# Brief: benchtop UV-Vis spectrophotometer

## Who needs it and why
Water laboratories measure how much light a sample absorbs, to find what is dissolved in it. They use ready-made reagent vials and ordinary optical cells side by side, and want one instrument for both that works without a PC.

## Measurement
- Wavelengths from 200 to 1,000 nm or wider
- Bandwidth no more than 3 nm, set in steps of 0.1 nm or finer
- A full scan in under 90 s

## Samples, one at a time
- Cuvettes 12.5 x 12.5 x 45 mm, light 15 mm above the base
- Cells of 20 to 50 mm path, 12.5 mm wide, up to 52.5 mm long
- 1 inch cells, round and square, 25.4 mm across
- Vials 13 x 100 mm: read the barcode whichever way it faces, and average ten readings round the glass, within 15 s

## Use
- Colour touchscreen of 6 inches or more
- The sample lid stays where it is left and moves with 6 N or less
- 20 ml spilled at the sample must not reach the electrics; wiped with water or 70% ethanol
- The user changes a lamp in 5 minutes without opening the case; exposed lamps must be dead

## Size and surroundings
- At most 550 x 520 x 240 mm (width, depth, height), also with the lid open
- At most 12.5 kg
- Indoors, 10 to 40 °C, IP20, IEC 61010-1; stable at a tilt of 10°
- 100 to 240 V through an IEC C14 inlet; USB and Ethernet sockets

## Making it
- 3,000 a year
- We assemble laboratory instruments. Optical alignment is skilled handwork and must be done on an open table, not inside the case.

---

## What the brief asks of the light

Forces in this instrument are small. The cases that shape it are bandwidth, stray light, up to 100 W of heat and a spilled cell. A grating set for 1,000 nm also sends out 500 nm at the same angle, so unwanted orders must be blocked as the wavelength changes. Silicon photodiodes see to about 1,100 nm, so I take the grating's swing that far, and back through zero order.

## Scanning, not a line sensor

A fixed grating with a line sensor has no moving parts. But 800 nm on a 25 mm sensor is 32 nm/mm, so 3 nm leaves a slit of 0.09 mm, and one filter cannot suit all wavelengths at once.

I choose a crossed Czerny-Turner monochromator: two concave mirrors of 125 mm focal length, a grating of 1,200 lines/mm and 0.3 mm slits. The exit slit stands 120.7 mm from its mirror, so the bandwidth is 0.3 x 833 / 120.7 x cos(exit angle): 2.1 nm at most, and 1.8 nm at 1,100 nm, where the exit angle is 28°. That leaves 0.9 nm for image faults. Each mirror is bonded to a plate on three sprung screws, which tilt it and focus it.

## Turning the grating by a sine

One degree of grating is up to 28 nm, so 0.1 nm is 0.0036°, a five-hundredth of a stepper's 1.8° step. Gears fine enough would bring backlash.

Wavelength follows the sine: 2 x 833.3 x cos 15° x sin θ = 1,610 sin θ nm. A pin 64.4 mm from the grating's axis, pushed by a flat face, therefore gives a constant 25 nm per millimetre. A stepper with a Tr8 x 2 screw moves 0.01 mm, or 0.25 nm, a full step; four microsteps make that 0.06 nm. Scanning 800 nm takes 16 turns, which is 16 rpm for a one-minute scan.

The nut drives a stainless angle on a size 9 rail. Travel between the cast end stops is 46.3 mm; the 80 mm rail less the 28.9 mm carriage allows 51. An extension spring of about 0.36 N/mm keeps the pin on the face. At the long-wave stop it is stretched 8 mm, and 2.9 N x 17 / 46 leaves 1 N at the pin. At the other end there are about 4 N.

## Two lamps and their heat

A 30 W deuterium lamp covers the ultraviolet and a 20 W halogen lamp the rest. A half-silvered mirror would join them without motion but waste half of each. Instead a flat stepper turns one concave mirror by 30° from lamp to lamp. A wheel with four filter glasses and an open place blocks the unwanted orders.

The fan is rated 28 m³/h. If half of that passes the filter pad and fins, the air carries 1.2 x 1,005 x 14 / 3,600 = 4.7 W/K, so 100 W warms it by 21 K. The finned aluminium lamp house stands on 4 mm steatite spacers to keep its heat from the bench. The light leaves through a 15.88 mm duct, bonded in the bench's wall, that passes a 17 mm hole in the house without touching.

The lamps hang on prealigned flanges from the house's cover, under a panel in the case's top. One of the panel's pegs holds a switch shut in the lamps' 12 V line. Lift the panel and both lamps lose their supply. A 90 °C cut-out sits in the same line. Dead lamps are still hot, though, and can burn a user who changes one at once. So each lamp, spare ones too, has a grip of glass-filled PBT bonded round its socket, with a foot that covers the flange, all but the outer 2 mm of the deuterium lamp's. A shield of the same plastic is bonded to the house's cover with 4 mm of air under it. It bears a hot-surface warning, since the bulbs come out bare, and the flange's screws stay bare and hot too. Once a lamp is out, so does the metal cover in the shield's 38 mm opening. How hot grip and shield are when the panel comes off has to be tested, and the shield may keep more heat in the house.

## Every sample on one beam

Separate inserts for each cell would be loose parts to lose and to line up again. One acetal holder, 124 mm across, has four pockets. The user lifts it 8 mm, turns it and drops it on two keys. The cuvette's pocket is 12.65 mm wide at its floor, 15 mm below the beam. Leaf springs press the cells against their datum walls, and magnets hold the holder down with an estimated 6 N while a cell is pulled out.

The vial stands behind the holder on the same beam, in a cup on a geared stepper. One turn at 6 rpm takes 10 s and brings the label past the barcode reader. Only friction turns the vial.

This layout needs one sample detector, but the beam crosses two or three pockets, depending on how the holder stands, and the vial hole. The places not in use must be empty.

A lens with a 5 mm stop sends the beam through. Before it, a silica plate reflects part of the light to a reference photodiode, so lamp drift cancels.

## Spills and the lid

The compartment is one black polypropylene moulding. Its windows sit in O-rings squeezed by a fifth. A 5 mm drain and the vial hole lead to a tray whose spout empties under the case. The well's floor is level, so a film remains to be wiped up.

The opening is about 150 mm deep. A hinged lid there would stand about 340 mm high against the 240 allowed. So the lid slides back 148 mm on an arc of 1,230 mm radius, under a fixed panel. A 1.2 mm felt strip in a 0.8 mm gap supplies the friction that holds it.

## What 3,000 a year pays for

That volume carries injection moulds for the PC-ABS case, with walls of 2.5 to 4 mm, draft and cored bosses. It also carries dies for the aluminium bench, lamp house and grating arm. On the bench casting only the rail's pad and the slits' seats are milled. Mounts are sawn from extruded angle and drilled in a jig. The chassis is 1.5 mm galvanised steel, laser-cut with one fold; the optical covers are flat laser-cut aluminium. Spindle, lens tube and selector post are turned, and gaskets die-cut.

Bought parts include lenses, mirrors, grating, lamps, motors, rail, 7 inch display, readers, fan, supplies and the switched C14 inlet.

## Order of assembly

The lower shell takes its feet, pad and grid, then the chassis with supplies, fan, inlet and main board. Meanwhile the bench is built and aligned on a table, covered, and joined to compartment and sample detector. It goes in on three pillars. Lamp cover, lamps and cell holder follow. The top, with deck, display and lid, is plugged in beside the case and screwed on from below. The lamp panel is pressed on last.

One bench screw lies inside the lamp house. The lamp cover must therefore come off again after the lamp image has been set on the table.

## Check against the brief

- **Range:** met by the drive, which reaches 1,128 nm at its stop; light level at 200 nm to be tested.
- **Bandwidth:** met by geometry, 1.8 to 2.1 nm; image faults to be tested.
- **Step and scan:** met, 0.06 nm with four microsteps and 800 nm in 60 s; the filter wheel's four moves add 8 s at 6 rpm.
- **Cells and vials:** met at nominal size, with pockets of 12.65, 52.8 and 25.6 mm and a 13.3 mm vial hole. Moulding tolerances must still be set within the 0.15 to 0.3 mm of play.
- **Vial in 15 s:** 10 s a turn by design, but 20 s if the barcode comes last and sets the wavelength: missed, so the cup must turn faster. A wet cup may slip, so to be tested. The reader stands 7 mm from the glass behind a 9.9 mm hole; a module that focuses and sees enough there must be chosen.
- **Screen:** met, 7 inches.
- **Lid:** estimated at 2.5 N; force and holding to be tested. It has no switch, so an open lid must be recognised from the dark reading.
- **20 ml spill:** to be tested. Wiping: polypropylene and acetal bear 70% ethanol; whether stressed PC-ABS cracks is to be tested.
- **Lamp change:** two screws and a plug for each lamp; the 5 minutes are to be tested, starting with hot lamps. Exposed lamps dead: the panel's switch cuts their 12 V, but how long the deuterium supply stays charged must be asked of its maker.
- **Size:** met, 500 x 462 x 213 mm over the mains rocker; the open lid stays below the top.
- **Mass:** specified as 11 kg against 12.5; the pieces' masses must still be added up.
- **Tilt:** met. Even a centre of mass at the very top would shift only 213 x tan 10° = 38 mm, and the feet stand 150 mm or more from the middle.
- **IP20:** met, outside air slots are 4 mm wide against the 12.5 mm probe.
- **10 to 40 °C and IEC 61010-1:** to be tested.
- **Mains range:** to be tested with the chosen supply. C14, USB and Ethernet sockets: met.
- **Alignment on a table:** met but for the lamps, at the price of fitting the lamp cover twice. Its screw holes leave 0.2 mm of play, or 0.2 x 164 / 52 = 0.6 mm at the 0.3 mm slit, so whether the lamp image returns is to be tested. Unless the mirror's stepper can correct that, the cover needs locating pins.
- **3,000 a year:** the processes suit it; the hours of assembly and alignment for 58 a week must be worked out.

design.py (build123d, millimetres) builds the pieces and their assembly, and ends with product, the parts list, where each made piece names the folder of its shop programs. Its other words: bodies: what moves as one, the first standing still; joins: how the copies of a body hold; joints: a tree, each at 0 in the pose drawn; stops: copies that meet at the end of a range; couples: gears, screws, belts and cables; followers: pushed along until they touch; springs: their two ends; order: each copy with the way it comes from, and how far; show: about six seconds of the product at work; pushed: stays until it is moved on; bends: pressed aside as the other moves; yearly: how many are made in a year; spec: the ratings, loads, sizes and flows of such a product; turn: leaves its place by turning; harnesses: wires and cables with their ends, holds and runs, cut to length. Part 1 of 3:

FILE: design.py
"""Benchtop scanning UV-Vis spectrophotometer, 190 to 1100 nm."""
from functools import cache
from math import asin, atan2, copysign, cos, degrees, radians, sin, sqrt, tan

from build123d import *


# ---- Case. An outline: half width, front y, rear y, radius of front, of flanks, of front corners, of rear corners
SOLE = (242, -225, 228.5, 620, 2800, 30, 14)
SEAM = (250, -230, 230, 620, 2800, 30, 14)
CREASE = (241, -227, 227.5, 620, 2800, 30, 12)
DECK = (212, -179, 214, 900, 2900, 35, 8)
FIELD = (201, -168, 203, 890, 2900, 25, 5)  # inside the deck's frame
WIDEST_Y = 230
WALL, TOP_WALL, SKIN = 3, 4, 2.5  # lower shell, upper shell, other mouldings
FOOT_H, SEAM_Z, LIP = 4, 69, 2.5
ARC_R, APEX_Y, APEX_Z = 1230, 150, 204  # the arc on which the lid runs; levels are measured from it
ARC_CENTRE = (0, APEX_Y, APEX_Z - ARC_R)
FRAME, BEZEL, TRACK, CROWN = 4, 0.8, -7, 9  # levels
LEDGE, DECK_GATE_X = 6.5, 30
PANEL_Y, TRACK_X, LID_TAIL, LID_SWING = 10, -3, 44, 6.9
LID_RAIL_X, LID_PLAY = -8, 0.35  # the rail alone guides the lid; its sides stay clear
GRIP_X, GRIP_Y, GRIP_L, GRIP_H = -46, -159, 56, 9
BADGE_Y, BADGE = -204, (38, 20)
DISPLAY_AT, GLASS, DISPLAY_BODY = (88.5, -63), (165, 120, 2), (157, 104, 10)
KEY_AT, KEY_D, KEY_BOARD_Z = (21, -142), 11, 152
USB_X, USB_Z = -89, 61.5
TOWERS = [(x * s, y, z) for x, y, z in ((140, -190, 128), (221, 150, 181)) for s in (-1, 1)]
FEET = [(x * s, y) for x, y in ((180, -150), (195, 195)) for s in (-1, 1)]
REAR_WINDOW = (195, 19, 99)  # half width, sill, head
AIR_AT, AIR, GRID_HOLES = (100, -60), (110, 70), [(-48, 0), (48, 0)]
HATCH = (88, 190, 78, 152)  # over the lamps
PEGS, PEG_D, BEAD_D, PEG_END, PRY_X = [(30, 170), (130, 170)], 8, 8.4, 197, 50
INTERLOCK_AT, INTERLOCK_SEAT = (PEGS[0][0] + 12.5, PEGS[0][1], PEG_END - 9.4), 198  # the first peg presses its lever
V3, V3_HOLES, V3_HINGE, V3_FREE, V3_PRESSED = (27.8, 15.9, 10.3), [(-11.1, 5.15), (11.1, -5.15)], (-11.5, 8.2), 6.9, 0.8  # V3 microswitch
DRAIN_AT, DRAIN_Z = (-164, -105), 27  # spills leave under the case
GUIDE_BOSSES, GUIDE_TAB, TAB_W = [(-180, 195.6), (-20, 195.6)], (7, 40), 16
TONGUE, TONGUE_REACH = Location((-194, 28), 4), 2.8  # of the guide panel, under the deck's frame
KEY_SCREWS = [(KEY_AT[0] + x, KEY_AT[1]) for x in (-13, 13)]

# ---- Chassis and electrics
SHEET, CHASSIS_Z, CHASSIS_X, CHASSIS_FRONT, REAR_Y, REAR_TOP = 1.5, 16, 204, -150, 225, 105
CHASSIS_SCREWS = [(x, y) for x in (-190, 190) for y in (-141, -20, 190)] + [(5, -141), (95, 200)]
PCB = 1.6
MAIN_AT, MAIN_SIZE = (-5, 162.5, CHASSIS_Z + 6.5), (170, 120)
MAIN_HOLES = [(x, y) for x in (-80, 0, 80) for y in (-54, 54)]
PORTS = {"USB-A": (-55, 16, 9, 3.9), "USB-B": (-25, 14, 13, 5.6), "RJ45": (25, 18, 15.5, 6.8)}  # x on the board, cut-out, its height
JACK_PEGS = [(PORTS["RJ45"][0] + x, 51) for x in (-5.7, 5.7)]
SOCKETS = {  # of the main board: name, JST series, place of pin 1, nets
    "J1": ("Supply", "VH", (-80, -26), "+12V GND"), "J2": ("UV supply", "VH", (-72, -50), "+LAMPS GND UV_ON"), "J3": ("Halogen", "VH", (74, -38), "+LAMPS HALOGEN"),
    "J4": ("Vial", "XH", (-57.5, -52), "VIAL1 VIAL2 VIAL3 VIAL4 +VIAL"), "J5": ("Sample", "PH", (-41, -52), "+3V3A SAMPLE SAMPLE_ZERO GND"),
    "J6": ("Barcode", "PH", (-29, -52), "+5V BAR_TX BAR_RX GND"), "J7": ("Front USB", "PH", (-16, -52), "VBUS_F USB_D- USB_D+ GND"),
    "J8": ("Tag", "PH", (33.5, -52), "+5V TAG_TX TAG_RX GND"), "J9": ("Reference", "PH", (45.5, -52), "+3V3A REFERENCE REFERENCE_ZERO GND"),
    "J10": ("Grating", "XH", (8.5, -52), "A2 A1 B1 B2"), "J11": ("Home", "PH", (23, -52), "+HOME HOME GND"),
    "J12": ("Filter", "XH", (58, -52), "FILTER1 FILTER2 FILTER3 FILTER4 +FILTER"), "J13": ("Selector", "XH", (52, 12), "S_B2 S_B1 S_A1 S_A2"),
    "J14": ("Fan", "XH", (73, 18), "+FAN FAN FAN_PULSE"), "J15": ("Display", "XH", (28, -4), "+5V LCD_TX LCD_RX GND"), "J16": ("Key", "PH", (14, -4), "+3V3 KEY GND"),
    "J20": ("Interlock", "VH", (74, -26), "+LAMPS +FUSED")}
USB_BOARD_AT, USB_BOARD, USB_HOLES = (USB_X, -203, CHASSIS_Z + 40), (38, 26), [(-14, 0), (14, 0)]
KEY_BOARD, PEDESTAL_Z = (34, 26), 44
SUPPLY_AT, SUPPLY_HOLES = (-152, 62), [(x, y) for x in (-38.5, 38.5) for y in (-52.5, 52.5)]
BALLAST_AT, BALLAST_HOLES = (-74, 30), [(0, -42), (0, 42)]
INLET_AT, FAN_AT, EARTH_AT = (-155, 65), (150, 68), (-120, 185)
ROCKER_AT, ROCKER_TILT, ROCKER_UNDER, TRUNNION = (0, 14, 2), 9, 3, (1.2, 15)  # the inlet's two-pole switch; its depths count from the pivot
POLES, STEM_D, STEM_BORE, STEM_END, SWITCH_FLOOR = [(0, -3.5), (0, 3.5)], 4.4, 2.6, 10, 16
PLUNGER_D, PLUNGER_L = 2.5, 5  # to the centre of its round, greased tip
ROCKER_SPRING = (2.4, 0.3, 8, 1.1)  # outside, wire, free length, N/mm
BLADE, BLADE_TILT, FULCRUM_DEPTH, FULCRUM_R = (18.6, 4, 0.8), 12, 12.5, 0.3
EAR_X, EAR_W, EAR_H = 3.5, 2, 4.2
CONTACT_X, CONTACT_D, CONTACT_H = 8.2, 2, 0.5  # the contacts open 3 mm
FAN_HOLES = [(x, z) for x in (-25, 25) for z in (-25, 25)]
RFID_AT, DISPLAY_PLUG = (96, -204, 48), (-40, 20)
# Cable ties as x, y, heading: at bridges of the chassis, at mounts under the bench and at mounts on its cover
TIES = {"USB": [(-22, y, 90) for y in (55, -40, -135)], "Tag": [(32, y, 90) for y in (55, -40, -135)]}
BENCH_TIES = {"Vial": [(-33, 60, 90), (-33, 0, 90)], "Cell": [(-12, 60, 90), (-12, -10, 90), (-90, -63, 0), (-165, -52, 0)], "Drive": [(30, 64, 90)],
              "Reference": [(60, 60, 90), (60, 0, 90), (10, -115, 90)], "Filter": [(100, 66, 0), (160, 66, 0)]}
COVER_TIES = {"Arc": [(-20, 40, 0), (70, 40, 0)], "Halogen": [(90, 68, 0), (145, 68, 0)], "Panel": [(16, 68, 90)], "Interlock": [(42, 68, 90)]}

# ---- Cell compartment
BEAM_Y, BEAM_Z = -85, 80
MOUTH = [(-178, -10, 34), (-171, -136, 22), (-90, -156, 200), (-11, -160, 10), (-11, -14, 22)]  # x, y, corner radius
MOUTH_LUGS, LUG = [Location((-11, -89), 90), Location((-66, -157), -3)], [(-33, -2, 0.5), (33, -2, 0.5), (24, 3, 6), (-24, 3, 6)]
WELL_X, WELL_D, WELL_Z, SHELF_Z, VIAL_SHELF_Z = -79, 127, 60, 122, 130
VIAL_X, VIAL_HOLE, VIAL_Z, WAIST_Z = -158, 13.3, 58, 100  # for 13 x 100 vials
HOLDER_D, HOLDER_Z, KNOB_D, KNOB_H, HOLDER_WALL = 124, 100, 33, 17, 2
CELL_Z, POCKET_R = BEAM_Z - 15, 34
CUVETTE, LONG_CELL, INCH_CELL = 12.65, 52.8, 25.6  # pockets for 10 mm, 50 mm and 1 inch cells
WELL_SCREWS = [(WELL_X + 45 * cos(radians(a)), BEAM_Y + 45 * sin(radians(a))) for a in (0, 120, 240)]
NICHE_X, NICHE_W, SUMP_AT = VIAL_X + 9, 14, (VIAL_X + 13.5, BEAM_Y)  # the well drains through the niche's floor
DRIP_PLAN, DRIP_T, DRIP_TOP, DRIP_SCREW = [(-171, -155, -111, -60), (-160, -137, -98, -72)], 1.5, 57.3, (-163, -66)
WINDOWS_X, WINDOW_BOSS, WINDOW, BEAM_HOLE, BARCODE_Z = (VIAL_X - 11, WELL_X + 66.7), 19, (12, 2), 10.4, 104
GLAND_D, GLAND_L = 14.4, 2.2  # squeezes a 12 x 1.5 O-ring by a fifth round the window's rim
SEAL_T, SEAL_GAP = 3, 2.2  # foam rings between the tubes and what they look through
BEAM_WAY, INDEX_H, HOLDER_LIFT, LEAD_IN = 9.6, 7, 8, 2.2
MAGNET_R, MAGNET_Z = 50, 63  # two pairs pull the holder down with about 6 N, so that a cell comes out without it
LEAF_T, LEAF_W, LEAF_R, LEAF_Z = 0.3, 6, 1.8, 88
LEAF_RUNS, LEAF_BENDS, LEAF_HOLE = (8, 11, 3), (70, 35), 4
LEAF_INTO, LEAF_FREE = 0.3, 4  # drawn 0.3 into the cell and bent 4 degrees further than it sits: a cell moves the knee 1.1, against 2.6 N
LEAF_REACH = LEAF_RUNS[0] - LEAF_HOLE + LEAF_R + LEAF_T + LEAF_RUNS[1] * cos(radians(LEAF_BENDS[0])) - LEAF_INTO

# ---- Optics: a crossed Czerny-Turner monochromator with a sine drive
BENCH_Z, BENCH_T, BENCH_TOP, COVER_Z = 49, 3, 104, 106
BASE_Z, BEAM_H = BENCH_Z - BENCH_T, BEAM_Z - BENCH_Z
FOCAL, OFF_AXIS, MIRROR_GAP = 125, 15, 40
SLIT_W, SLIT_H, SLIT_T, SLIT_R, SLIT_LEDGE = 0.3, 2, 0.3, 0.14, BEAM_H - 10  # 2 nm at 1200 lines/mm
SLIT_REACH = FOCAL * cos(radians(OFF_AXIS)) - MIRROR_GAP
EXIT_X = 66
AXIS_X, ENTRY_Y = EXIT_X + SLIT_REACH, BEAM_Y + SLIT_REACH
GRATING_OFF = MIRROR_GAP / (1 / tan(radians(2 * OFF_AXIS)) - 1)
PIVOT = (AXIS_X - GRATING_OFF, BEAM_Y + GRATING_OFF)
SINE_R, SINE_PIN, SINE_BORE, SPRING_R, ANCHOR = 64.4, 4, 3.98, 28, (30, -4)  # 25 nm for each mm of the nut
THETA, THETA_ENDS = 20, (-1, 44.5)  # the grating stands at 550 nm; 1100 nm is 43.1
SCREW_Y, SCREW_Z, LEAD, DRIVE_X, SPRING_D, SPRING_WIRE = 50, 73, 2, -1, 6.5, 0.7
RAIL_AT, RAIL_L, RAIL_Z, RAIL_HOLES = (57, 66), 80, 51.5, [(x, 0) for x in (-30, 30, -10, 10)]  # miniature profile rail, size 9
CARRIAGE_L, CARRIAGE_H, CARRIAGE_HOLES = 28.9, 10, [(x, y) for x in (-5, 5) for y in (-7.5, 7.5)]
PUSHER_T, PUSHER_Z, FLAG_AT, CARRIAGE_AT = 2.8, RAIL_Z + CARRIAGE_H, (8.5, 10), (8.5, SCREW_Y - RAIL_AT[1])
HUB_Z, ARM_Z = 29, BENCH_Z + 2
ANGLE_H, ANGLE_FOOT, ANGLE_T, MOUNT_W, APERTURE = 46, 20, 3, 22, 14
FOOT_HOLES = {kind: [(x, -y), (x, y)] for kind, x, y in (("mirror", 10.5, 7), ("optic", 10.5, 6.5), ("filter", 12.5, 6), ("detector", 5, 16), ("drive", 12.5, 16), ("switch", 10, 8))}
MIRROR_T, PLATE_W, ADJUST_GAP, ADJUSTERS = 5, 32, 8, [(-12, 12), (12, 12), (12, -12)]  # three sprung screws tilt a mirror, and focus it by 2.5 each way
ADJUST_SPRING = (4.8, 0.5, 12.5)  # outside, wire, free length
DETECTOR_W, SPACER_L, SHIELD_L, DETECTOR_HOLES = 30, 15, 14, [(-9.8, -9.8), (9.8, 9.8)]
FILTER_R, FILTER_D, FILTER_ANGLES, FILTER_Y = 15, 10, (90, 162, 234, 306), 31
LAMP_FOCUS, LAMP_REACH, LAMP_ANGLES = (AXIS_X, 160), 52, (-125, -60)  # deuterium, halogen
LAMP_EARS, LAMP_KEY, CUTOUT_AT, CUTOUT_HOLES = [(0, -21), (0, 21)], (5.5, 19), (118, 160), [(-12, 0), (12, 0)]
SELECTOR_R, SELECTOR_OFF = 80, 7  # the mirror's radius of curvature, and how far it stands before the shaft
SELECTOR_AT, SELECTOR_RANGE = (AXIS_X, LAMP_FOCUS[1] + SELECTOR_OFF), (-40, 10)
STOP_PIN, STOP_R, FILTER_LUG = 2, 10, 72  # wheel and selector find home against their stops
SPLITTER_X, LENS_WALL_X, TUBE_X, TUBE_SPIGOT = 42, 22, 24, (16, 3.8)
LENS_TUBE, HOOD = (18, 5, 34.1, 12.1, 30.3), (23, 10, 17.2, 20.2, 7.5)  # outside, bore, length; the lens seat and its depth
SLIT_WALL_X, SLIT_WALL_Y = EXIT_X - 2.2, ENTRY_Y + 2.2
MONO_ROOM = [(100, -147), (207, -147), (207, SLIT_WALL_Y), (106, SLIT_WALL_Y), (106, 80), (-42, 80), (-42, -20), (SLIT_WALL_X, -20), (SLIT_WALL_X, -109), (100, -109)]
EXIT_ROOM = [(LENS_WALL_X, -109), (SLIT_WALL_X, -109), (SLIT_WALL_X, -20), (LENS_WALL_X, -20)]
FILTER_ROOM = [(106, SLIT_WALL_Y), (207, SLIT_WALL_Y), (207, 80), (106, 80)]
ROOMS = (MONO_ROOM, EXIT_ROOM, FILTER_ROOM)
LAMP_SHELF, HEAT_GAP = (82, 204.5, 78.5, 192), 4  # the lamp house stands on it on ceramic spacers
LAMP_HOUSE, LAMP_FLOOR = [(195, 92), (195, 186), (92, 186), (92, 92)], BENCH_Z + HEAT_GAP + BENCH_T
FINS_X, FIN_END, BAFFLE = [103.5 + 10 * k for k in range(9)], 204, (115, 172, 175.5, 178.7)
DUCT_D, DUCT_HOLE, DUCT_Y, DUCT_L = 15.88, 16, 78, 16  # 5/8 inch tube
COVERED = [(-42, 80), (-42, -20), (LENS_WALL_X, -20), (LENS_WALL_X, -109), (100, -109), (100, -147), (207, -147), (207, 80)]
TAIL, RIB_END = (-195, 204, -151, -33), 95
COVER_SCREWS = COVERED + [(106, SLIT_WALL_Y), (207, SLIT_WALL_Y), (106, 80)]
POSTS, POST_HOLE = [(-188, -45), (84, -128), (180, 164)], 5.8  # their seats are left bare and earth the bench
WIRE_HOLES, WIRE_HOLE = [(5, 8), (190, 64)], 8
GEARED_EARS = [(-17.5, -8), (17.5, -8)]
NUT_HOLES = [(-8, 0), (8, 0)]
NEMA_HOLES = [(x, y) for x in (-15.5, 15.5) for y in (-15.5, 15.5)]  # NEMA 17
CLEAR, PILOT = 3.4, 2.4  # for M3 and 2.9 screws
CUT, KEEP = Mode.SUBTRACT, Mode.INTERSECT


# ---- Places worked out from the sizes
def arc_z(y, level=0):
    return ARC_CENTRE[2] + sqrt((ARC_R + level) ** 2 - (y - APEX_Y) ** 2)


def on_arc(x, y, level):
    return Pos(x, y, arc_z(y, level)) * Rot(degrees(asin((APEX_Y - y) / ARC_R)), 0, 0)


def shoulder_z(y, u):
    """Height of the shoulder, which rolls from the crease (u = 0) to the deck (u = 1)."""
    return arc_z(y, FRAME) - (22 - 0.05 * y) * (1 - u) ** 2


def polar(centre, r, angle):
    return centre[0] + r * cos(radians(angle)), centre[1] + r * sin(radians(angle))


def pusher_x(theta):
    return PIVOT[0] - SINE_R * sin(radians(theta)) - SINE_PIN / 2


def facing(at, z_dir, x_dir):
    return Plane(at, x_dir, z_dir).location


def spots(place, points):
    return [tuple((place * Pos(*p)).position)[:2] for p in points]


def upright(x=0, z=BEAM_H):
    """On the upright leg of an angle, looking over its foot."""
    return facing((x, 0, z), (1, 0, 0), (0, 1, 0))


def aim(lamp_angle):
    """Heading of the selector that sends a lamp's light down the entrance axis."""
    return degrees(asin(SELECTOR_R / (SELECTOR_R + SELECTOR_OFF) * sin(radians(lamp_angle + 90) / 2))) - 90


def badge_place():
    u = (BADGE_Y - CREASE[1]) / (DECK[1] - CREASE[1])
    rise = shoulder_z(BADGE_Y + 0.1, u + 0.1 / (DECK[1] - CREASE[1])) - shoulder_z(BADGE_Y, u)
    return Pos(0, BADGE_Y, shoulder_z(BADGE_Y, u)) * Rot(degrees(atan2(rise, 0.1)), 0, 0) * Pos(0, 0, -0.7)


FLIP = Rot(180, 0, 0)
DISPLAY = on_arc(*DISPLAY_AT, -2.7)
TAB_Z, GUIDE_SEAT = round(arc_z(GUIDE_TAB[1], BEZEL) + 1), APEX_Z + TRACK - 4
MIRRORS = [Location((*at, BENCH_Z), a) * Pos(ADJUST_GAP + ANGLE_T - MIRROR_T, 0)
           for at, a in (((AXIS_X, BEAM_Y - MIRROR_GAP), 90 + OFF_AXIS), ((AXIS_X + MIRROR_GAP, BEAM_Y), 180 - OFF_AXIS))]
PLATES = [m * upright(-ANGLE_T - ADJUST_GAP) for m in MIRRORS]
SPLITTER = Location((SPLITTER_X, BEAM_Y, BENCH_Z), -45) * Pos(-1, 0)
SLITS = [Location((AXIS_X, ENTRY_Y, BENCH_Z), -90), Location((EXIT_X, BEAM_Y, BENCH_Z))]
DETECTORS = [Location((SPLITTER_X, -130, BENCH_Z), 90), Location((WINDOWS_X[0] - SEAL_GAP - HOOD[2], BEAM_Y, BENCH_Z))]
WINDOWS = [Pos(x - out * GLAND_L, BEAM_Y, z) * Rot(0, 90 * out, 0) for x, z, out in ((WINDOWS_X[0], BEAM_Z, -1), (WINDOWS_X[0], BARCODE_Z, -1), (WINDOWS_X[1], BEAM_Z, 1))]
DRIVE = Location((DRIVE_X, SCREW_Y, BENCH_Z))
DRIVE_FACE = DRIVE * upright(-ANGLE_T, SCREW_Z - BENCH_Z)
FILTER = Location((AXIS_X + FILTER_R, FILTER_Y, BENCH_Z), -90)
GEARED = [FILTER * upright(-ANGLE_T) * Rot(0, 0, 90), Location((VIAL_X, BEAM_Y, BASE_Z), 90)]  # filter wheel, vial cup
SELECTOR = Location((*SELECTOR_AT, LAMP_FLOOR + 1), aim(LAMP_ANGLES[1]))
DUCT = facing((AXIS_X, DUCT_Y, BEAM_Z), (0, 1, 0), (1, 0, 0))
INTERLOCK = facing(INTERLOCK_AT, (0, 1, 0), (-1, 0, 0))
SWITCH_MOUNT = facing((INTERLOCK_AT[0], INTERLOCK_AT[1] + V3[2] / 2 + ANGLE_T, INTERLOCK_SEAT), (0, 0, -1), (0, 1, 0))
FULCRUMS = [Pos(x, y, -FULCRUM_DEPTH) for x, y in POLES]
PLUNGER_REACH = (FULCRUM_DEPTH * cos(radians(BLADE_TILT)) - BLADE[2] - PLUNGER_D / 2) / cos(radians(ROCKER_TILT + BLADE_TILT))
ROCKER_SPRING_L = PLUNGER_REACH - PLUNGER_L
STOP_ANGLE = degrees(asin(STOP_PIN / STOP_R))
FILTER_RANGE = [round(side * (180 - STOP_ANGLE) - FILTER_LUG, 1) for side in (-1, 1)]
SELECTOR_STOPS = spots(SELECTOR, [polar((0, 0), STOP_R, end + side * degrees(asin(3 / STOP_R))) for end, side in zip(SELECTOR_RANGE, (-1, 1))])
LAMPS = [Location((*polar(LAMP_FOCUS, LAMP_REACH, a), BENCH_TOP + 3), -30) for a in LAMP_ANGLES]
CUTOUT = Pos(*CUTOUT_AT, BENCH_TOP + 3)
COVER_NUTS = [p for lamp in LAMPS for p in spots(lamp, LAMP_EARS)] + spots(CUTOUT, CUTOUT_HOLES)
ARM = Location((*PIVOT, ARM_Z), THETA - 45)
SINE_AT, HOOK_AT = polar((0, 0), SINE_R, 135), polar((0, 0), SPRING_R, 135)
HOOK = spots(ARM, [HOOK_AT])[0]
PUSHER = Location((pusher_x(THETA) - PUSHER_T, SCREW_Y, PUSHER_Z), 180)
NUT = facing((pusher_x(THETA), SCREW_Y, SCREW_Z), (1, 0, 0), (0, 1, 0))
RAIL = Pos(*RAIL_AT, RAIL_Z)
HOME, HOME_HOLES = Pos(round(pusher_x(THETA_ENDS[1]) - PUSHER_T - FLAG_AT[0], 1), SCREW_Y - FLAG_AT[1], BENCH_Z), [(0, -9.5), (0, 9.5)]
SPRING_Z = ARM_Z + 12
SPRING_LINE = Vector(*HOOK) - Vector(*ANCHOR)
SPRING_L = SPRING_LINE.length - 3
BENCH_SCREWS = [p for holes, places in zip(FOOT_HOLES.values(), (MIRRORS, [SPLITTER], [FILTER], DETECTORS, [DRIVE])) for m in places for p in spots(m, holes)]
MOTOR_SCREWS, SELECTOR_SCREWS, RAIL_SCREWS = spots(GEARED[1], GEARED_EARS), spots(Pos(*SELECTOR_AT), NEMA_HOLES), spots(RAIL, RAIL_HOLES[:2])
SWITCH_BOSSES = spots(SWITCH_MOUNT, FOOT_HOLES["switch"])
USB_SCREWS, GRID_SCREWS = spots(Pos(USB_BOARD_AT), USB_HOLES), spots(Pos(*AIR_AT), GRID_HOLES)
HOLDER = Pos(WELL_X, BEAM_Y)
INDEXES = [HOLDER * Rot(0, 0, a) * Pos(HOLDER_D / 2 - 1.6, 0) for a in (90, 270)]
MAGNETS = [polar((0, 0), MAGNET_R, 45 + 90 * k) for k in range(4)]
LEAVES = [Rot(0, 0, a) * Location((r, -width / 2 - LEAF_REACH, LEAF_Z), 90)
          for a, r, width in ((0, POCKET_R, 12.5), (90, 15, 12.5), (90, 37, 12.5), (180, POCKET_R, 25.4), (270, POCKET_R, 25.4))]


# ---- Sketches and features that several pieces use
def plan(outline, inset=0):
    half, front, rear, bow, flank, r_front, r_rear = outline
    with BuildSketch() as sketch:
        with Locations((0, rear - inset - 300)):
            Rectangle(600, 600)
        with Locations((0, front + bow)):
            Circle(bow - inset, mode=KEEP)
        for side in (-1, 1):
            with Locations(Location((side * (half - flank), WIDEST_Y), 90)):
                Circle(flank - inset, mode=KEEP)
        fillet(sketch.vertices().sort_by(Axis.Y)[:2], r_front - inset)
        fillet(sketch.vertices().sort_by(Axis.Y)[-2:], max(r_rear - inset, 2))
    return sketch.face()


def rect(x0, x1, y0, y1, r=0):
    with BuildSketch() as sketch:
        with Locations(((x0 + x1) / 2, (y0 + y1) / 2)):
            RectangleRounded(x1 - x0, y1 - y0, r) if r else Rectangle(x1 - x0, y1 - y0)
    return sketch.face()


def patch(at, w, h, r=0):
    return rect(at[0] - w / 2, at[0] + w / 2, at[1] - h / 2, at[1] + h / 2, r)


def rounded(corners, grow=0):
    """A polygon of (x, y, radius) corners, grown all round."""
    with BuildSketch() as sketch:
        Polygon(*[c[:2] for c in corners], align=None)
        for x, y, r in corners:
            fillet(sketch.vertices().sort_by_distance((x, y, 0))[0], r)
        if grow:
            offset(amount=grow)
    return sketch.face()


def walled(corners, grow, r):
    with BuildSketch() as sketch:
        Polygon(*corners, align=None)
        offset(amount=grow, kind=Kind.INTERSECTION)
        fillet(sketch.vertices(), r)
    return sketch.face()


def prism(face, z0, z1, draft=0):
    """The face, extruded from z0 to z1; it narrows toward z1."""
    face, way = face if face.normal_at().Z > 0 else -face, (0, 0, abs(z1 - z0))
    solid = Solid.extrude_taper(face, way, draft) if draft else Solid.extrude(face, way)
    return Pos(0, 0, z0) * (solid if z1 > z0 else solid.mirror(Plane.XY))


def pins(points, d, z0, z1, draft=0):
    """Round bosses or holes, d across at z0; they narrow toward z1."""
    h, planes = abs(z1 - z0), [Plane((x, y, z0), (1, 0, 0), (0, 0, z1 - z0)) for x, y in points]
    return [Solid.make_cone(d / 2, d / 2 - h * tan(radians(draft)), h, p) if draft else Solid.make_cylinder(d / 2, h, p) for p in planes]


def pin(d, z0, z1, draft=0, at=(0, 0)):
    return pins([at], d, z0, z1, draft)[0]


@cache
def below(level):
    """All that lies under a level of the top's arc."""
    with BuildPart() as part:
        with BuildSketch(Plane.YZ):
            with BuildLine():
                arc = ThreePointArc(*[(y, arc_z(y, level)) for y in (-320, 0, 320)])
                Polyline(arc @ 1, (320, 0), (-320, 0), arc @ 0)
            make_face()
        extrude(amount=340, both=True)
    return part.part


def ring(outline, inset, height):
    """An outline lifted to height(y)."""
    edges = []
    for edge in sorted(plan(outline, inset).edges(), key=lambda e: atan2((e @ 0.5).Y + 100, (e @ 0.5).X)):
        points = [edge @ (k / 8) for k in range(9)]
        points = points if points[0].cross(points[1]).Z > 0 else points[::-1]
        edges.append(Edge.make_spline([(p.X, p.Y, height(p.Y)) for p in points], parameters=list(range(9))))
    return Wire(edges)


def shoulder(depth):
    """Rings of the shoulder's surface, at a depth under the skin."""
    return [ring([c + (d - c) * u for c, d in zip(CREASE, DECK)], depth * inward, lambda y: shoulder_z(y, u) - depth * down)
            for u, inward, down in ((0, 1, 0.5), (1 / 3, 0.6, 0.85), (2 / 3, 0.2, 1), (1, -0.8, 1))]


def bands(*rings):
    return [face for pair in zip(rings, rings[1:]) for face in Shell.make_loft(pair, ruled=True).faces()]


def closed(faces):
    return Solid(Shell(faces)).fix()


# ---- Case
def rear_window(z):
    return prism(rect(-REAR_WINDOW[0], REAR_WINDOW[0], 218, 240), SEAM_Z + (3 if z < SEAM_Z else -3), z, 3)


def tub(depth, top=SEAM_Z):
    """The lower shell's form at a depth under its skin."""
    with BuildPart() as part:
        loft([Pos(0, 0, FOOT_H + depth) * plan(SOLE, depth), Pos(0, 0, top) * plan(SEAM, depth)], ruled=True)
        fillet(part.edges().group_by(Axis.Z)[0], 6 - depth)
        add(prism(patch(AIR_AT, AIR[0] + 2 * depth, AIR[1] + 2 * depth, 4 + depth), 0, FOOT_H + 2 + depth, 2), mode=CUT)
        add(prism(patch(AIR_AT, AIR[0] - 28 + 2 * depth, AIR[1] - 8 + 2 * depth, 3 + depth), 0, FOOT_H + 5 + depth, 2), mode=CUT)
    return part.part


def towers(depth):
    """For the case's screws and the drain, and a pedestal for the USB board; all are cored from below."""
    root, pedestal = FOOT_H + depth / 2 - 0.5, patch(USB_BOARD_AT, 32 + 2 * depth, 5 + 2 * depth, 2 + depth)
    hollows = [(12, *tower) for tower in TOWERS] + [(14, *DRAIN_AT, DRAIN_Z)]
    return [pin(d + 1.7 * depth, z + depth, root, -1.5, (x, y)) for d, x, y, z in hollows] + [prism(pedestal, PEDESTAL_Z + depth, root, -1.5)]


def usb_port(reach=240):
    """Passes a USB-A socket."""
    return facing((USB_X, 0, USB_Z), (0, 1, 0), (1, 0, 0)) * prism(patch((0, 0), 15.6, 8.2, 1), -reach, -215)


def make_lower_shell():
    floor = FOOT_H + WALL
    with BuildPart() as part:
        add(tub(0))
        add(prism(plan(SEAM, 1.7), SEAM_Z, SEAM_Z + LIP - 0.3))
        add(tub(WALL, SEAM_Z + LIP), mode=CUT)
        add(towers(WALL))
        add(towers(0), mode=CUT)
        add([pin(4.6, z, z + WALL, at=(x, y)) for x, y, z in TOWERS] + [pin(13, DRAIN_Z, DRAIN_Z + WALL, at=DRAIN_AT)], mode=CUT)
        add(pins(CHASSIS_SCREWS, 6.5, floor - 1, CHASSIS_Z - SHEET, 1) + pins(GRID_SCREWS, 6.5, floor, floor + 9.2, 1) + pins(USB_SCREWS, 7.2, PEDESTAL_Z + 2, USB_BOARD_AT[2], 1))
        add(pins(CHASSIS_SCREWS, PILOT, floor - 1, CHASSIS_Z) + pins(GRID_SCREWS, PILOT, FOOT_H, floor + 7.4) + pins(USB_SCREWS, PILOT, PEDESTAL_Z + 2, USB_BOARD_AT[2]), mode=CUT)
        add(prism(rect(USB_X - 1.1, USB_X + 1.1, SEAM[1], USB_BOARD_AT[1] - 4), floor - 1, PEDESTAL_Z + 2, 0.5) & tub(1))  # takes the plug's push
        add([prism(patch((AIR_AT[0] + 12 * k, AIR_AT[1]), 8, 52, 2), floor, floor + 6) for k in (-2.5, -1.5, -0.5, 0.5, 1.5, 2.5)], mode=CUT)
        add(prism(patch(RFID_AT, 44, 2.6), floor - 1, RFID_AT[2] + 14, 0.5))  # carries the tag reader
        add([rear_window(REAR_WINDOW[1]), usb_port()], mode=CUT)
    return part.part


@cache
def dome():
    """The room under the upper shell, out to the middle of its wall."""
    foot, roll = ring(SEAM, 0.8, lambda y: SEAM_Z), shoulder(WALL / 2)
    rim = [ring(DECK, inset, lambda y: arc_z(y, FRAME - 1.5 * SKIN)) for inset in (-1.1, LEDGE + 2)]
    plug = ring(DECK, 25, lambda y: 140)
    return closed([Face(foot), *bands(foot, ring(SEAM, 1.4, lambda y: SEAM_Z + 5), roll[0]), *Shell.make_loft(roll).faces(), *bands(roll[-1], *rim, plug), Face(plug)])


def make_upper_shell():
    outer, inner = shoulder(0), shoulder(TOP_WALL)
    seam = [ring(SEAM, inset, lambda y: SEAM_Z + z) for inset, z in ((0, 0), (1.4, 0), (1.5, LIP), (TOP_WALL - 0.1, LIP))]
    ledge = [ring(DECK, inset, lambda y: arc_z(y, FRAME - k * SKIN)) for inset, k in ((0.1, 1), (LEDGE, 1), (LEDGE, 2), (-3, 2))]
    with BuildPart() as bosses:
        add([pin(7.8, z + WALL, APEX_Z + 5, -0.5, (x, y)) for x, y, z in TOWERS])
        add(dome(), mode=KEEP)
    with BuildPart() as part:
        add(closed([*bands(outer[0], *seam, inner[0]), *Shell.make_loft(outer).faces(), *Shell.make_loft(inner).faces(), *bands(outer[-1], *ledge, inner[-1])]))
        add(bosses.part)
        add([pin(3.3, z, z + 21, 0.25, (x, y)) for x, y, z in TOWERS], mode=CUT)
        add(rear_window(REAR_WINDOW[2]), mode=CUT)
        add(prism(patch((DECK_GATE_X, DECK[2]), 14, 1.2), arc_z(DECK[2], FRAME - SKIN - 0.2), 220, -1), mode=CUT)  # room for the stub of the deck's gate
        add(badge_place() * prism(patch((0, 0), 120, 50), 0, 5), mode=CUT)  # the oval flat round the badge
    return part.part


def make_badge():
    with BuildPart() as part:
        with BuildSketch():
            Ellipse(BADGE[0] / 2, BADGE[1] / 2)
        extrude(amount=1.5)
        chamfer(part.edges().group_by(Axis.Z)[-1], 0.5)
    return part.part


def track(inset, sides=0):
    """Plan of the recess in which the lid runs."""
    half, *rest = FIELD
    return (plan((half - 2.5 - sides, *rest), inset + 0.5) & rect(-300, TRACK_X - inset - sides, -300, 300)).face()


def tray(depth):
    """All that lies under the deck's top, lowered by a depth."""
    with BuildPart() as part:
        add(below(FRAME - depth))
        add(prism(plan(FIELD, -0.5 - depth), 220, 140, 0.6) - below(BEZEL - depth), mode=CUT)
        add(prism(track(-0.5 - depth), 220, 140, 0.6) - below(TRACK - depth), mode=CUT)
        seat = patch((DISPLAY_AT[0], DISPLAY_AT[1] - 0.2), GLASS[0] + 1.2 + 2 * depth, GLASS[1] - 0.2 + 2 * depth, 2 + depth)
        add(prism(seat, 205, 150, 0.6) & DISPLAY * prism(patch((0, 0), 200, 200), -depth, 30), mode=CUT)
    return part.part


def tongue_window():
    return TONGUE * prism(rect(-4.1, 3.7, -13.5, 13.5), 186, 205, 3) & below(FRAME - SKIN)


def make_deck():
    under = BEZEL - SKIN / 2
    with BuildPart() as part:
        add(tray(0))
        add(tray(SKIN), mode=CUT)
        add(prism(plan(DECK, 0.4), 100, 220), mode=KEEP)
        add((prism(rect(LID_RAIL_X - 1, LID_RAIL_X + 1, FIELD[1] - 0.5, 194), 140, 220) & below(TRACK + 2.5)) - below(TRACK - 1))  # the lid's rail
        add((prism(rounded(MOUTH, 6.8), 140, 220) & below(TRACK - 1)) - below(TRACK - SKIN - 2.8))  # light trap
        add(prism(rounded(MOUTH, 5.2), 140, 220) & below(TRACK - SKIN), mode=CUT)
        add((prism(rect(TRACK_X + 0.3, TRACK_X + 2.7, FIELD[1], FIELD[2]), 200, 135, 0.5) & below(TRACK - 1)) - below(TRACK - 14))  # rib beside the display
        add(prism((rounded(MOUTH) - [p * rounded(LUG) for p in MOUTH_LUGS]).face(), 140, 220), mode=CUT)
        add(prism(patch((DISPLAY_AT[0], DISPLAY_AT[1] + 1), DISPLAY_BODY[0] + 2, DISPLAY_BODY[1] + 3, 1), 140, 220), mode=CUT)
        add([prism(rect(*HATCH, 8), 140, 220), tongue_window()], mode=CUT)
        for boss in pins(KEY_SCREWS, 6, KEY_BOARD_Z + PCB, 180, -0.5) + [pin(KEY_D + 3.4, KEY_BOARD_Z + 10.5, 180, -1, KEY_AT)]:
            add(boss & below(under))
        add(pins(KEY_SCREWS, PILOT, KEY_BOARD_Z + PCB, KEY_BOARD_Z + 14, 0.5) + [pin(KEY_D, KEY_BOARD_Z + 9, 180, -0.5, KEY_AT)], mode=CUT)
        add(pins(PEGS, 20, APEX_Z + BEZEL - 2.5, APEX_Z + BEZEL + 0.5) + [pin(6.5, TAB_Z - 3, TAB_Z - 10, 1, GUIDE_TAB), pin(8, TAB_Z - 2, TAB_Z, 1, GUIDE_TAB)])
        add(pins(GUIDE_BOSSES, 7, GUIDE_SEAT, GUIDE_SEAT + 1.5) + pins(SWITCH_BOSSES, 6.5, APEX_Z - 1, INTERLOCK_SEAT, 1) + pins(SWITCH_BOSSES, 6, APEX_Z - 1, APEX_Z + 2.8, 1))
        add(pins(SWITCH_BOSSES, PILOT, INTERLOCK_SEAT, INTERLOCK_SEAT + 7.2), mode=CUT)
        add(pins(PEGS, 12, 190, 220) + pins(GUIDE_BOSSES, CLEAR, 190, 220) + [pin(PILOT, TAB_Z, TAB_Z - 8.5, 0.5, GUIDE_TAB)], mode=CUT)
    return part.part


def lid_plan(inset):
    return (track(inset + 0.3, LID_PLAY) & rect(-300, 0, -300, LID_TAIL - inset)).face()


def make_lid():
    half = GRIP_L / 2
    with BuildSketch() as grip:
        with BuildLine():
            for y in (-1.8, 1.8):
                Line((0.7 * half, y), (half, y))
                ThreePointArc((-0.7 * half, y), (0, y + 4.5), (0.7 * half, y))
                Line((-half, y), (-0.7 * half, y))
            for x in (-half, half):
                Line((x, -1.8), (x, 1.8))
        make_face()
        fillet(grip.vertices().filter_by(lambda v: abs(v.X) < half - 1), 15)
        fillet(grip.vertices().filter_by(lambda v: abs(v.X) > half - 1), 1.2)
    with BuildPart() as part:
        add(prism(lid_plan(0), 155, 210, 0.6) & below(0))
        add(prism(lid_plan(SKIN - 0.3), 155, 210, 0.6) & below(-SKIN), mode=CUT)
        add(below(TRACK), mode=CUT)
        add(prism(rect(LID_RAIL_X - 1.3, LID_RAIL_X + 1.3, -200, 100), 140, 220) & below(TRACK + 2.8), mode=CUT)
        add((Pos(GRIP_X, GRIP_Y) * prism(grip.face(), 160, 180, 2) & below(GRIP_H)) - below(-1))
    return part.part


def make_lid_felt():
    with BuildPart() as part:
        add(prism(patch((0, 0), 180, 18, 1), 0, 1.2))
    return part.part


@cache
def crown(depth):
    """All that lies just under the crowned top of the rear panels."""
    edge, middle, half = ARC_R + FRAME - depth, ARC_R + CROWN - depth, FIELD[0] + 2
    with BuildPart() as part:
        with BuildSketch(Plane.XZ.rotated((-4, 0, 0))):
            with BuildLine():
                Bezier((-half, edge), (0, 2 * middle - edge), (half, edge))
                Polyline((half, edge), (half, edge - 30), (-half, edge - 30), (-half, edge))
            make_face()
        revolve(axis=Axis.X, revolution_arc=14)
    return Pos(ARC_CENTRE) * part.part


def panel_form(side, depth):
    x0, x1 = sorted((side * (0.1 + depth), side * 300))
    return prism((plan(FIELD, depth) & rect(x0, x1, PANEL_Y + depth, 300)).face(), 192, 220, 1) & crown(depth)


def make_guide_panel():
    with BuildPart() as part:
        add(panel_form(-1, 0))
        add(panel_form(-1, SKIN), mode=CUT)
        for x in (-165, -98, -31):  # ribs that hold the lid down
            add(prism(rect(x - 0.7, x + 0.7, PANEL_Y + 1.5, 201), 215, 195, 0.5) & crown(1))
        add(below(BEZEL), mode=CUT)
        for boss in pins(GUIDE_BOSSES, 6.5, 190, 215, -0.5):  # they also stop the lid
            add((boss & crown(1)) - below(TRACK))
        add(pins(GUIDE_BOSSES, PILOT, 190, APEX_Z + 2), mode=CUT)
        add(prism(patch((5, GUIDE_TAB[1]), 14, TAB_W, 1), TAB_Z, TAB_Z + 2))
        add((TONGUE * prism(rect(-TONGUE_REACH, 2, -12, 12), 190, 210) & below(FRAME - SKIN - 0.1)) - below(0.2))
        add(pin(CLEAR, TAB_Z, TAB_Z + 2, at=GUIDE_TAB), mode=CUT)
    return part.part


def panel_notches():
    # One passes the guide panel's tab, and at the other it is levered off
    return [prism(patch((0, GUIDE_TAB[1]), 10, TAB_W + 3.5), 190, TAB_Z + 2.3, 4), prism(patch((PRY_X, FIELD[2]), 18, 10), 190, APEX_Z + 4.7, 4)]


def make_lamp_panel():
    with BuildPart() as part:
        add(panel_form(1, 0))
        add(panel_form(1, SKIN), mode=CUT)
        add(below(BEZEL), mode=CUT)
        add(panel_notches(), mode=CUT)
        for peg in pins(PEGS, PEG_D, PEG_END + 2, 216, -0.5):
            add(peg & crown(1))
        add(pins(PEGS, BEAD_D, PEG_END + 2.5, PEG_END, 12) + pins(PEGS, BEAD_D, PEG_END + 2.5, PEG_END + 3.2, 20))  # beads that catch under the grommets
        for core in pins(PEGS, 5, PEG_END, 216, 0.5):
            add(core & crown(SKIN + 0.2), mode=CUT)
    return part.part


KEY_TOP = Pos(0, -KEY_AT[1], -KEY_BOARD_Z - PCB - 5) * on_arc(0, KEY_AT[1], BEZEL + 0.8)


def make_key():
    """Its origin lies on the switch's button."""
    with BuildPart() as part:
        add([pin(KEY_D - 0.3, 2, 16, 0.5), prism(patch((0, 0), 23, 13, 2), 2, 3.3)])
        add(pins([(-13, 0), (13, 0)], 6.7, 0, 5), mode=CUT)  # the board's bosses keep it from turning
        add(KEY_TOP * pin(30, 0, 10), mode=CUT)
        add(pin(KEY_D - 3, 2, 16, 0.5) - KEY_TOP * pin(30, -1.5, 10), mode=CUT)
        add(pin(2.4, 0, 16, -0.5) - KEY_TOP * pin(30, -1, 10))
    return part.part


def make_air_grid():
    with BuildPart() as part:
        with BuildSketch():
            RectangleRounded(AIR[0] - 1.2, AIR[1] - 1.2, 4)
            with GridLocations(7, 28, 11, 2):
                SlotOverall(25, 4, rotation=90, mode=CUT)
            with Locations(GRID_HOLES):
                Circle(CLEAR / 2, mode=CUT)
        extrude(amount=2)
    return part.part


def make_filter_pad():
    with BuildPart() as part:
        add(prism(patch((0, 0), AIR[0] - 29, AIR[1] - 9, 3), 0, 3))
    return part.part


# ---- Cell compartment
def along_beam(d, x0, x1, draft=0, z=BEAM_Z):
    return facing((0, BEAM_Y, z), (1, 0, 0), (0, 1, 0)) * pin(d, x0, x1, draft)


def well(depth):
    """The compartment's room, grown by a depth into its wall."""
    shelf = [(-200, -45, 5), (-200, -150, 5), (-135, -150, 5), (-135, -80, 40), (-152, -32, 8)]
    with BuildPart() as part:
        add(prism(rounded(MOUTH, 0.6 + depth), 195, SHELF_Z - depth, 0.7))
        fillet(part.edges().group_by(Axis.Z)[0], 1.5 + depth)
        add(prism(rounded(shelf, 0.5 - depth), 110, VIAL_SHELF_Z - depth, 2), mode=CUT)
        add(pin(WELL_D + 2 * depth, 140, WELL_Z - depth, 0.7, (WELL_X, BEAM_Y)))
        add(prism(patch((NICHE_X + 7, BEAM_Y), 14 + 2 * depth, NICHE_W + 2 * depth, 1.5 + depth), 140, WELL_Z - depth, 0.7))
    return part.part


def side_cores():
    """Holes for the beam and the barcode reader with their windows' glands, left and right."""
    glands = [w * pin(GLAND_D, 0, 30) for w in WINDOWS]
    holes = [along_beam(BEAM_HOLE, -195, WELL_X - 55, 0.5), along_beam(BEAM_HOLE, -195, VIAL_X, 0.5, BARCODE_Z), along_beam(BEAM_HOLE, 14, WELL_X + 55, 0.5)]
    return [gland + hole for gland, hole in zip(glands, holes)]


def key_cores():
    """They hollow the holder's two keys from below."""
    return [index * pin(4.8, WELL_Z - SKIN, WELL_Z + INDEX_H - SKIN, 3) for index in INDEXES]


def make_compartment():
    vial, (left, right), sides = (VIAL_X, BEAM_Y), WINDOWS_X, (BEAM_Y - WINDOW_BOSS / 2, BEAM_Y + WINDOW_BOSS / 2)
    with BuildPart() as key:
        add(prism(patch((0, 0), 8.4, BEAM_WAY - 0.4, 1.8), WELL_Z - 1, WELL_Z + INDEX_H - 2, 3))
        extrude(key.faces().sort_by(Axis.Z)[-1], 2, taper=25)
    with BuildPart() as part:
        add(well(SKIN))
        add(pin(VIAL_HOLE + 4.5, VIAL_Z - 2, VIAL_SHELF_Z - 1, -0.5, vial))
        add(prism(rect(VIAL_X + 3.5, NICHE_X + 3, BEAM_Y - 7.5, BEAM_Y + 7.5), WELL_Z - SKIN, VIAL_SHELF_Z - 1, -0.5))
        add(prism(rect(left, VIAL_X - 7.4, *sides), 70, VIAL_SHELF_Z - 1, -0.5))
        add(prism(rect(WELL_X + 62, right, *sides), 70, SHELF_Z - 1, -0.5))
        add(pins(WELL_SCREWS, 6.5, WELL_Z - 1, BENCH_Z, 1) + [pin(7, WELL_Z - 1, WELL_Z - 4.5, 1, SUMP_AT)])
        add(well(0), mode=CUT)
        add(below(TRACK - SKIN - 0.7), mode=KEEP)
        add([*[pin(VIAL_HOLE, WAIST_Z, z, -0.5, vial) for z in (55, 140)], pin(VIAL_HOLE + 2.5, VIAL_SHELF_Z, VIAL_SHELF_Z - 2, 45, vial)], mode=CUT)
        add([index * key.part for index in INDEXES])
        add(key_cores(), mode=CUT)
        add(pins(WELL_SCREWS, PILOT, BENCH_Z, BENCH_Z + 8, 0.5) + [pin(5, WELL_Z, WELL_Z - 5, 1, SUMP_AT)], mode=CUT)
        add(side_cores(), mode=CUT)
    return part.part


def drip_plan(inset):
    with BuildSketch() as sketch:
        add([rect(x0 + inset, x1 - inset, y0 + inset, y1 - inset) for x0, x1, y0, y1 in DRIP_PLAN])
        fillet(sketch.vertices(), 1.5)
    return sketch.face()


def make_drip_tray():
    """It lies under vial and well; a collar keeps spills off the motor's shaft, and a spout leads them out of the case"""
    vial, floor = (VIAL_X, BEAM_Y), BENCH_Z + DRIP_T
    with BuildPart() as part:
        add(prism(drip_plan(0), BENCH_Z, DRIP_TOP, 1))
        add(prism(drip_plan(DRIP_T), DRIP_TOP, floor, 1), mode=CUT)
        add([pin(10, floor, VIAL_Z - 2.6, 0.5, vial), pin(9.3, BENCH_Z, BENCH_Z - 1.2, at=vial), pin(6, floor, DRIP_TOP, 1, DRIP_SCREW), pin(9.5, BENCH_Z, DRAIN_Z - 3, 0.5, DRAIN_AT)])
        add([pin(7.8, VIAL_Z, BASE_Z, 0.5, vial), pin(7, floor, DRAIN_Z - 3, 0.5, DRAIN_AT), pin(PILOT, BENCH_Z, BENCH_Z + 7.1, at=DRIP_SCREW)], mode=CUT)
    return part.part


def pockets(grow, z0, z1, draft, r=0):
    """For 10 mm, long, inch square and inch round cells."""
    squares = (((POCKET_R, 0), CUVETTE, CUVETTE), ((0, LONG_CELL / 2 - 4), CUVETTE, LONG_CELL), ((-POCKET_R, 0), INCH_CELL, INCH_CELL))
    return [prism(patch(at, w + 2 * grow, h + 2 * grow, r), z0, z1, draft) for at, w, h in squares] + [pin(INCH_CELL + 2 * grow, z0, z1, draft, (0, -POCKET_R))]


def turret(depth):
    """The cell holder's form at a depth under its skin."""
    grow, knob = 2 * depth, pin(KNOB_D - 2 * depth, HOLDER_Z - 8, HOLDER_Z + KNOB_H - depth, 1)
    with BuildPart() as part:
        add(pin(HOLDER_D - grow, WELL_Z, HOLDER_Z - depth, 0.6))
        add([Rot(0, 0, 22.5 + 45 * k) * prism(rect(55 - depth, 70, -10 - depth, 10 + depth, 2 + depth), HOLDER_Z + 1, HOLDER_Z - 6 - depth, 2) for k in range(8)], mode=CUT)
        add(pin(90 + grow, HOLDER_Z + 1, HOLDER_Z - 3 - depth, 10) - pin(76 - grow, HOLDER_Z - 6, HOLDER_Z + 2, 10), mode=CUT)
        add(pockets(LEAD_IN + depth, HOLDER_Z, HOLDER_Z - 5.6, 20, LEAD_IN + depth), mode=CUT)
        add(knob)
        add(pockets(depth, CELL_Z - depth, HOLDER_Z + KNOB_H + 1, -0.5), mode=CUT)
    return part.part


def holder_slots():
    """The beam's two ways, whose ends are the notches that index it, and a slot for each spring."""
    return ([Rot(0, 0, a) * prism(patch((0, 0), 140, BEAM_WAY), WELL_Z - 1, BEAM_Z + 6, 3) for a in (0, 90)]
            + [leaf * prism(rect(LEAF_REACH - 5, LEAF_REACH + 3.2, -5, 5), -29, -1, 3) for leaf in LEAVES])


def make_cell_holder():
    screws = [spots(leaf, [(0, 0)])[0] for leaf in LEAVES]
    with BuildPart() as part:
        add(turret(0))
        add(turret(HOLDER_WALL), mode=CUT)
        add(pockets(1.3, HOLDER_Z + KNOB_H, HOLDER_Z + KNOB_H - 2, 30)[1], mode=CUT)
        for slot in holder_slots():
            add(slot, mode=CUT)
        add(turret(1) & Compound(pins(screws + MAGNETS[::2], 6, LEAF_Z, HOLDER_Z, -1)))
        add(pins(screws, PILOT, LEAF_Z, LEAF_Z + 7) + pins(MAGNETS[::2], PILOT, LEAF_Z, LEAF_Z + 9), mode=CUT)
    return part.part


def make_cell_spring():
    """Its foot lies under z = 0; the knee bears on the cell."""
    (foot, leg, tip), (down, back), r = LEAF_RUNS, LEAF_BENDS, LEAF_R + LEAF_T / 2
    with BuildPart() as part:
        with BuildSketch(Plane.XZ):
            with BuildLine():
                run = Line((-LEAF_HOLE, -LEAF_T / 2), (foot - LEAF_HOLE, -LEAF_T / 2))
                for angle, length in ((down, leg), (back, tip)):
                    bend = JernArc(run @ 1, run % 1, r, -angle)
                    run = Line(bend @ 1, bend @ 1 + (bend % 1) * length)
            trace(line_width=LEAF_T)
        extrude(amount=LEAF_W / 2, both=True)
        add(pin(3, -1, 1), mode=CUT)
    return part.part


def shaft_socket(play):
    """Takes the two flats of a geared stepper's shaft."""
    return pin(5 + play, 4, 10) & prism(patch((0, 0), 6, 3 + play), 4, 10)


def make_vial_cup():
    """Its origin lies in the motor's face. It passes the vial's bore, and its skirt overhangs the drip tray's collar."""
    floor = VIAL_Z - BASE_Z
    with BuildPart() as part:
        add(pin(12.9, floor + 0.6, floor - 5, 0.5))
        add([pin(10.9, floor - 5, floor - 1.8, 1), pin(12.05, floor + 0.6, floor - 0.6, 60)], mode=CUT)
        add(pin(7, floor - 1.8, 4.5, 0.5))
        add(shaft_socket(-0.05), mode=CUT)
    return part.part


def make_disc(d=WINDOW[0], t=WINDOW[1]):
    """Windows and filters."""
    with BuildPart() as part:
        add(pin(d, 0, t))
    return part.part


def make_light_seal():
    return make_sleeve([(18, 0, SEAL_T)], 10)

def make_reflector():
    with BuildPart() as part:
        add(prism(patch((0, 0), 20, 20), 0, 1))
    return part.part


# ---- Optical bench
def walls(room, base, floor):
    """A room of a casting, open at the top: its block and its hollow."""
    with BuildPart() as hollow:
        add(prism(walled(room, -1.2, 3), BENCH_TOP, floor, 1))
        fillet(hollow.edges().group_by(Axis.Z)[0], 1)
    return prism(walled(room, 2.2, 3), base, BENCH_TOP, 1), hollow.part


def bench_casting():
    blocks, hollows = zip(*[walls(room, BASE_Z, BENCH_Z) for room in ROOMS])
    heel, toe = pusher_x(THETA_ENDS[1]) - PUSHER_T + ANGLE_T - ANGLE_FOOT, pusher_x(THETA_ENDS[0]) - PUSHER_T - CARRIAGE_AT[0] + CARRIAGE_L / 2
    with BuildPart() as part:
        add([*blocks, prism(rect(*TAIL, 6), BASE_Z, BENCH_Z), prism(rect(*LAMP_SHELF, 1), BASE_Z, BENCH_Z)])
        add([prism(rect(x, x + 3.5, *LAMP_SHELF[2:], 1), BENCH_Z, BASE_Z + 22, 1) for x in (LAMP_SHELF[0], LAMP_SHELF[1] - 3.5)])
        add(hollows, mode=CUT)
        add([prism(rect(TAIL[0] + 6, RIB_END, y - 1.8, y + 1.8, 1.5), BASE_Z, BASE_Z - 12, 2) for y in (TAIL[2] + 3, TAIL[3] - 3)])
        add(pins(COVER_SCREWS, 7.6, BASE_Z, COVER_Z, 0.6))
        add(pins(COVER_SCREWS, 4, BASE_Z, BASE_Z + 14, 2), mode=CUT)
        add(pins(BENCH_SCREWS + spots(HOME, HOME_HOLES), 7, BASE_Z, BASE_Z - 4, 3) + pins(MOTOR_SCREWS, 7, BENCH_Z, BENCH_Z + 4, 3))
        add([pin(17, BASE_Z, HUB_Z, 2, PIVOT), pin(7.5, BENCH_Z, ARM_Z + 8, 3, ANCHOR), prism(patch(RAIL_AT, RAIL_L, 10, 1), BENCH_Z, RAIL_Z + 0.5, 3)])
        add(pin(9.4, HUB_Z, BENCH_Z, 1.5, PIVOT), mode=CUT)
        add([prism(patch((heel - 1.8, SCREW_Y - 4), 4, 6, 1), BENCH_Z, PUSHER_Z + 2.5, 1), prism(patch((toe + 1.92, RAIL_AT[1] - 9.5), 4, 6, 1), BENCH_Z, PUSHER_Z - 2, 1)])  # end stops
        add([m * prism(rect(-2.2, 1.1, -11, 11), 0, BENCH_TOP - BENCH_Z, 1) for m in SLITS])
        add([m * prism(rect(-7, 3, -3.5, 3.5), BENCH_TOP - BENCH_Z, BEAM_H - 4, 3) for m in SLITS], mode=CUT)
        for points, d in ((WIRE_HOLES, WIRE_HOLE), ([(VIAL_X, BEAM_Y)], 9.5), ([DRAIN_AT], 10.5), ([SELECTOR_AT], 22.3)):
            add(pins(points, d, BASE_Z, BENCH_Z), mode=CUT)
    return part.part


def make_bench():
    with BuildPart() as part:
        add(bench_casting())
        add([prism(patch(RAIL_AT, RAIL_L, 10), RAIL_Z, RAIL_Z + 1), *[m * prism(rect(-SLIT_T / 2, 2, -12, 12), SLIT_LEDGE, 60) for m in SLITS]], mode=CUT)  # milled seats
        add(pins(BENCH_SCREWS + MOTOR_SCREWS + RAIL_SCREWS + spots(HOME, HOME_HOLES), 3, 40, 55), mode=CUT)
        add(pins(POSTS, POST_HOLE, 40, 55) + pins([*WELL_SCREWS, *LAMP_HOUSE, *SELECTOR_SCREWS, DRIP_SCREW], CLEAR, 40, 55), mode=CUT)
        add(pins(COVER_SCREWS, 3, COVER_Z, COVER_Z - 8) + pins(COVER_SCREWS, 2.5, COVER_Z - 8, COVER_Z - 10), mode=CUT)
        add([pin(10, HUB_Z, BENCH_Z, at=PIVOT), pin(3, 40, 60, at=ANCHOR), along_beam(TUBE_SPIGOT[0], LENS_WALL_X - 4, LENS_WALL_X + 4)], mode=CUT)
        add([DETECTORS[0] * upright() * pin(10, 15, 25), DUCT * pin(DUCT_HOLE, -1, 5)], mode=CUT)
    return part.part
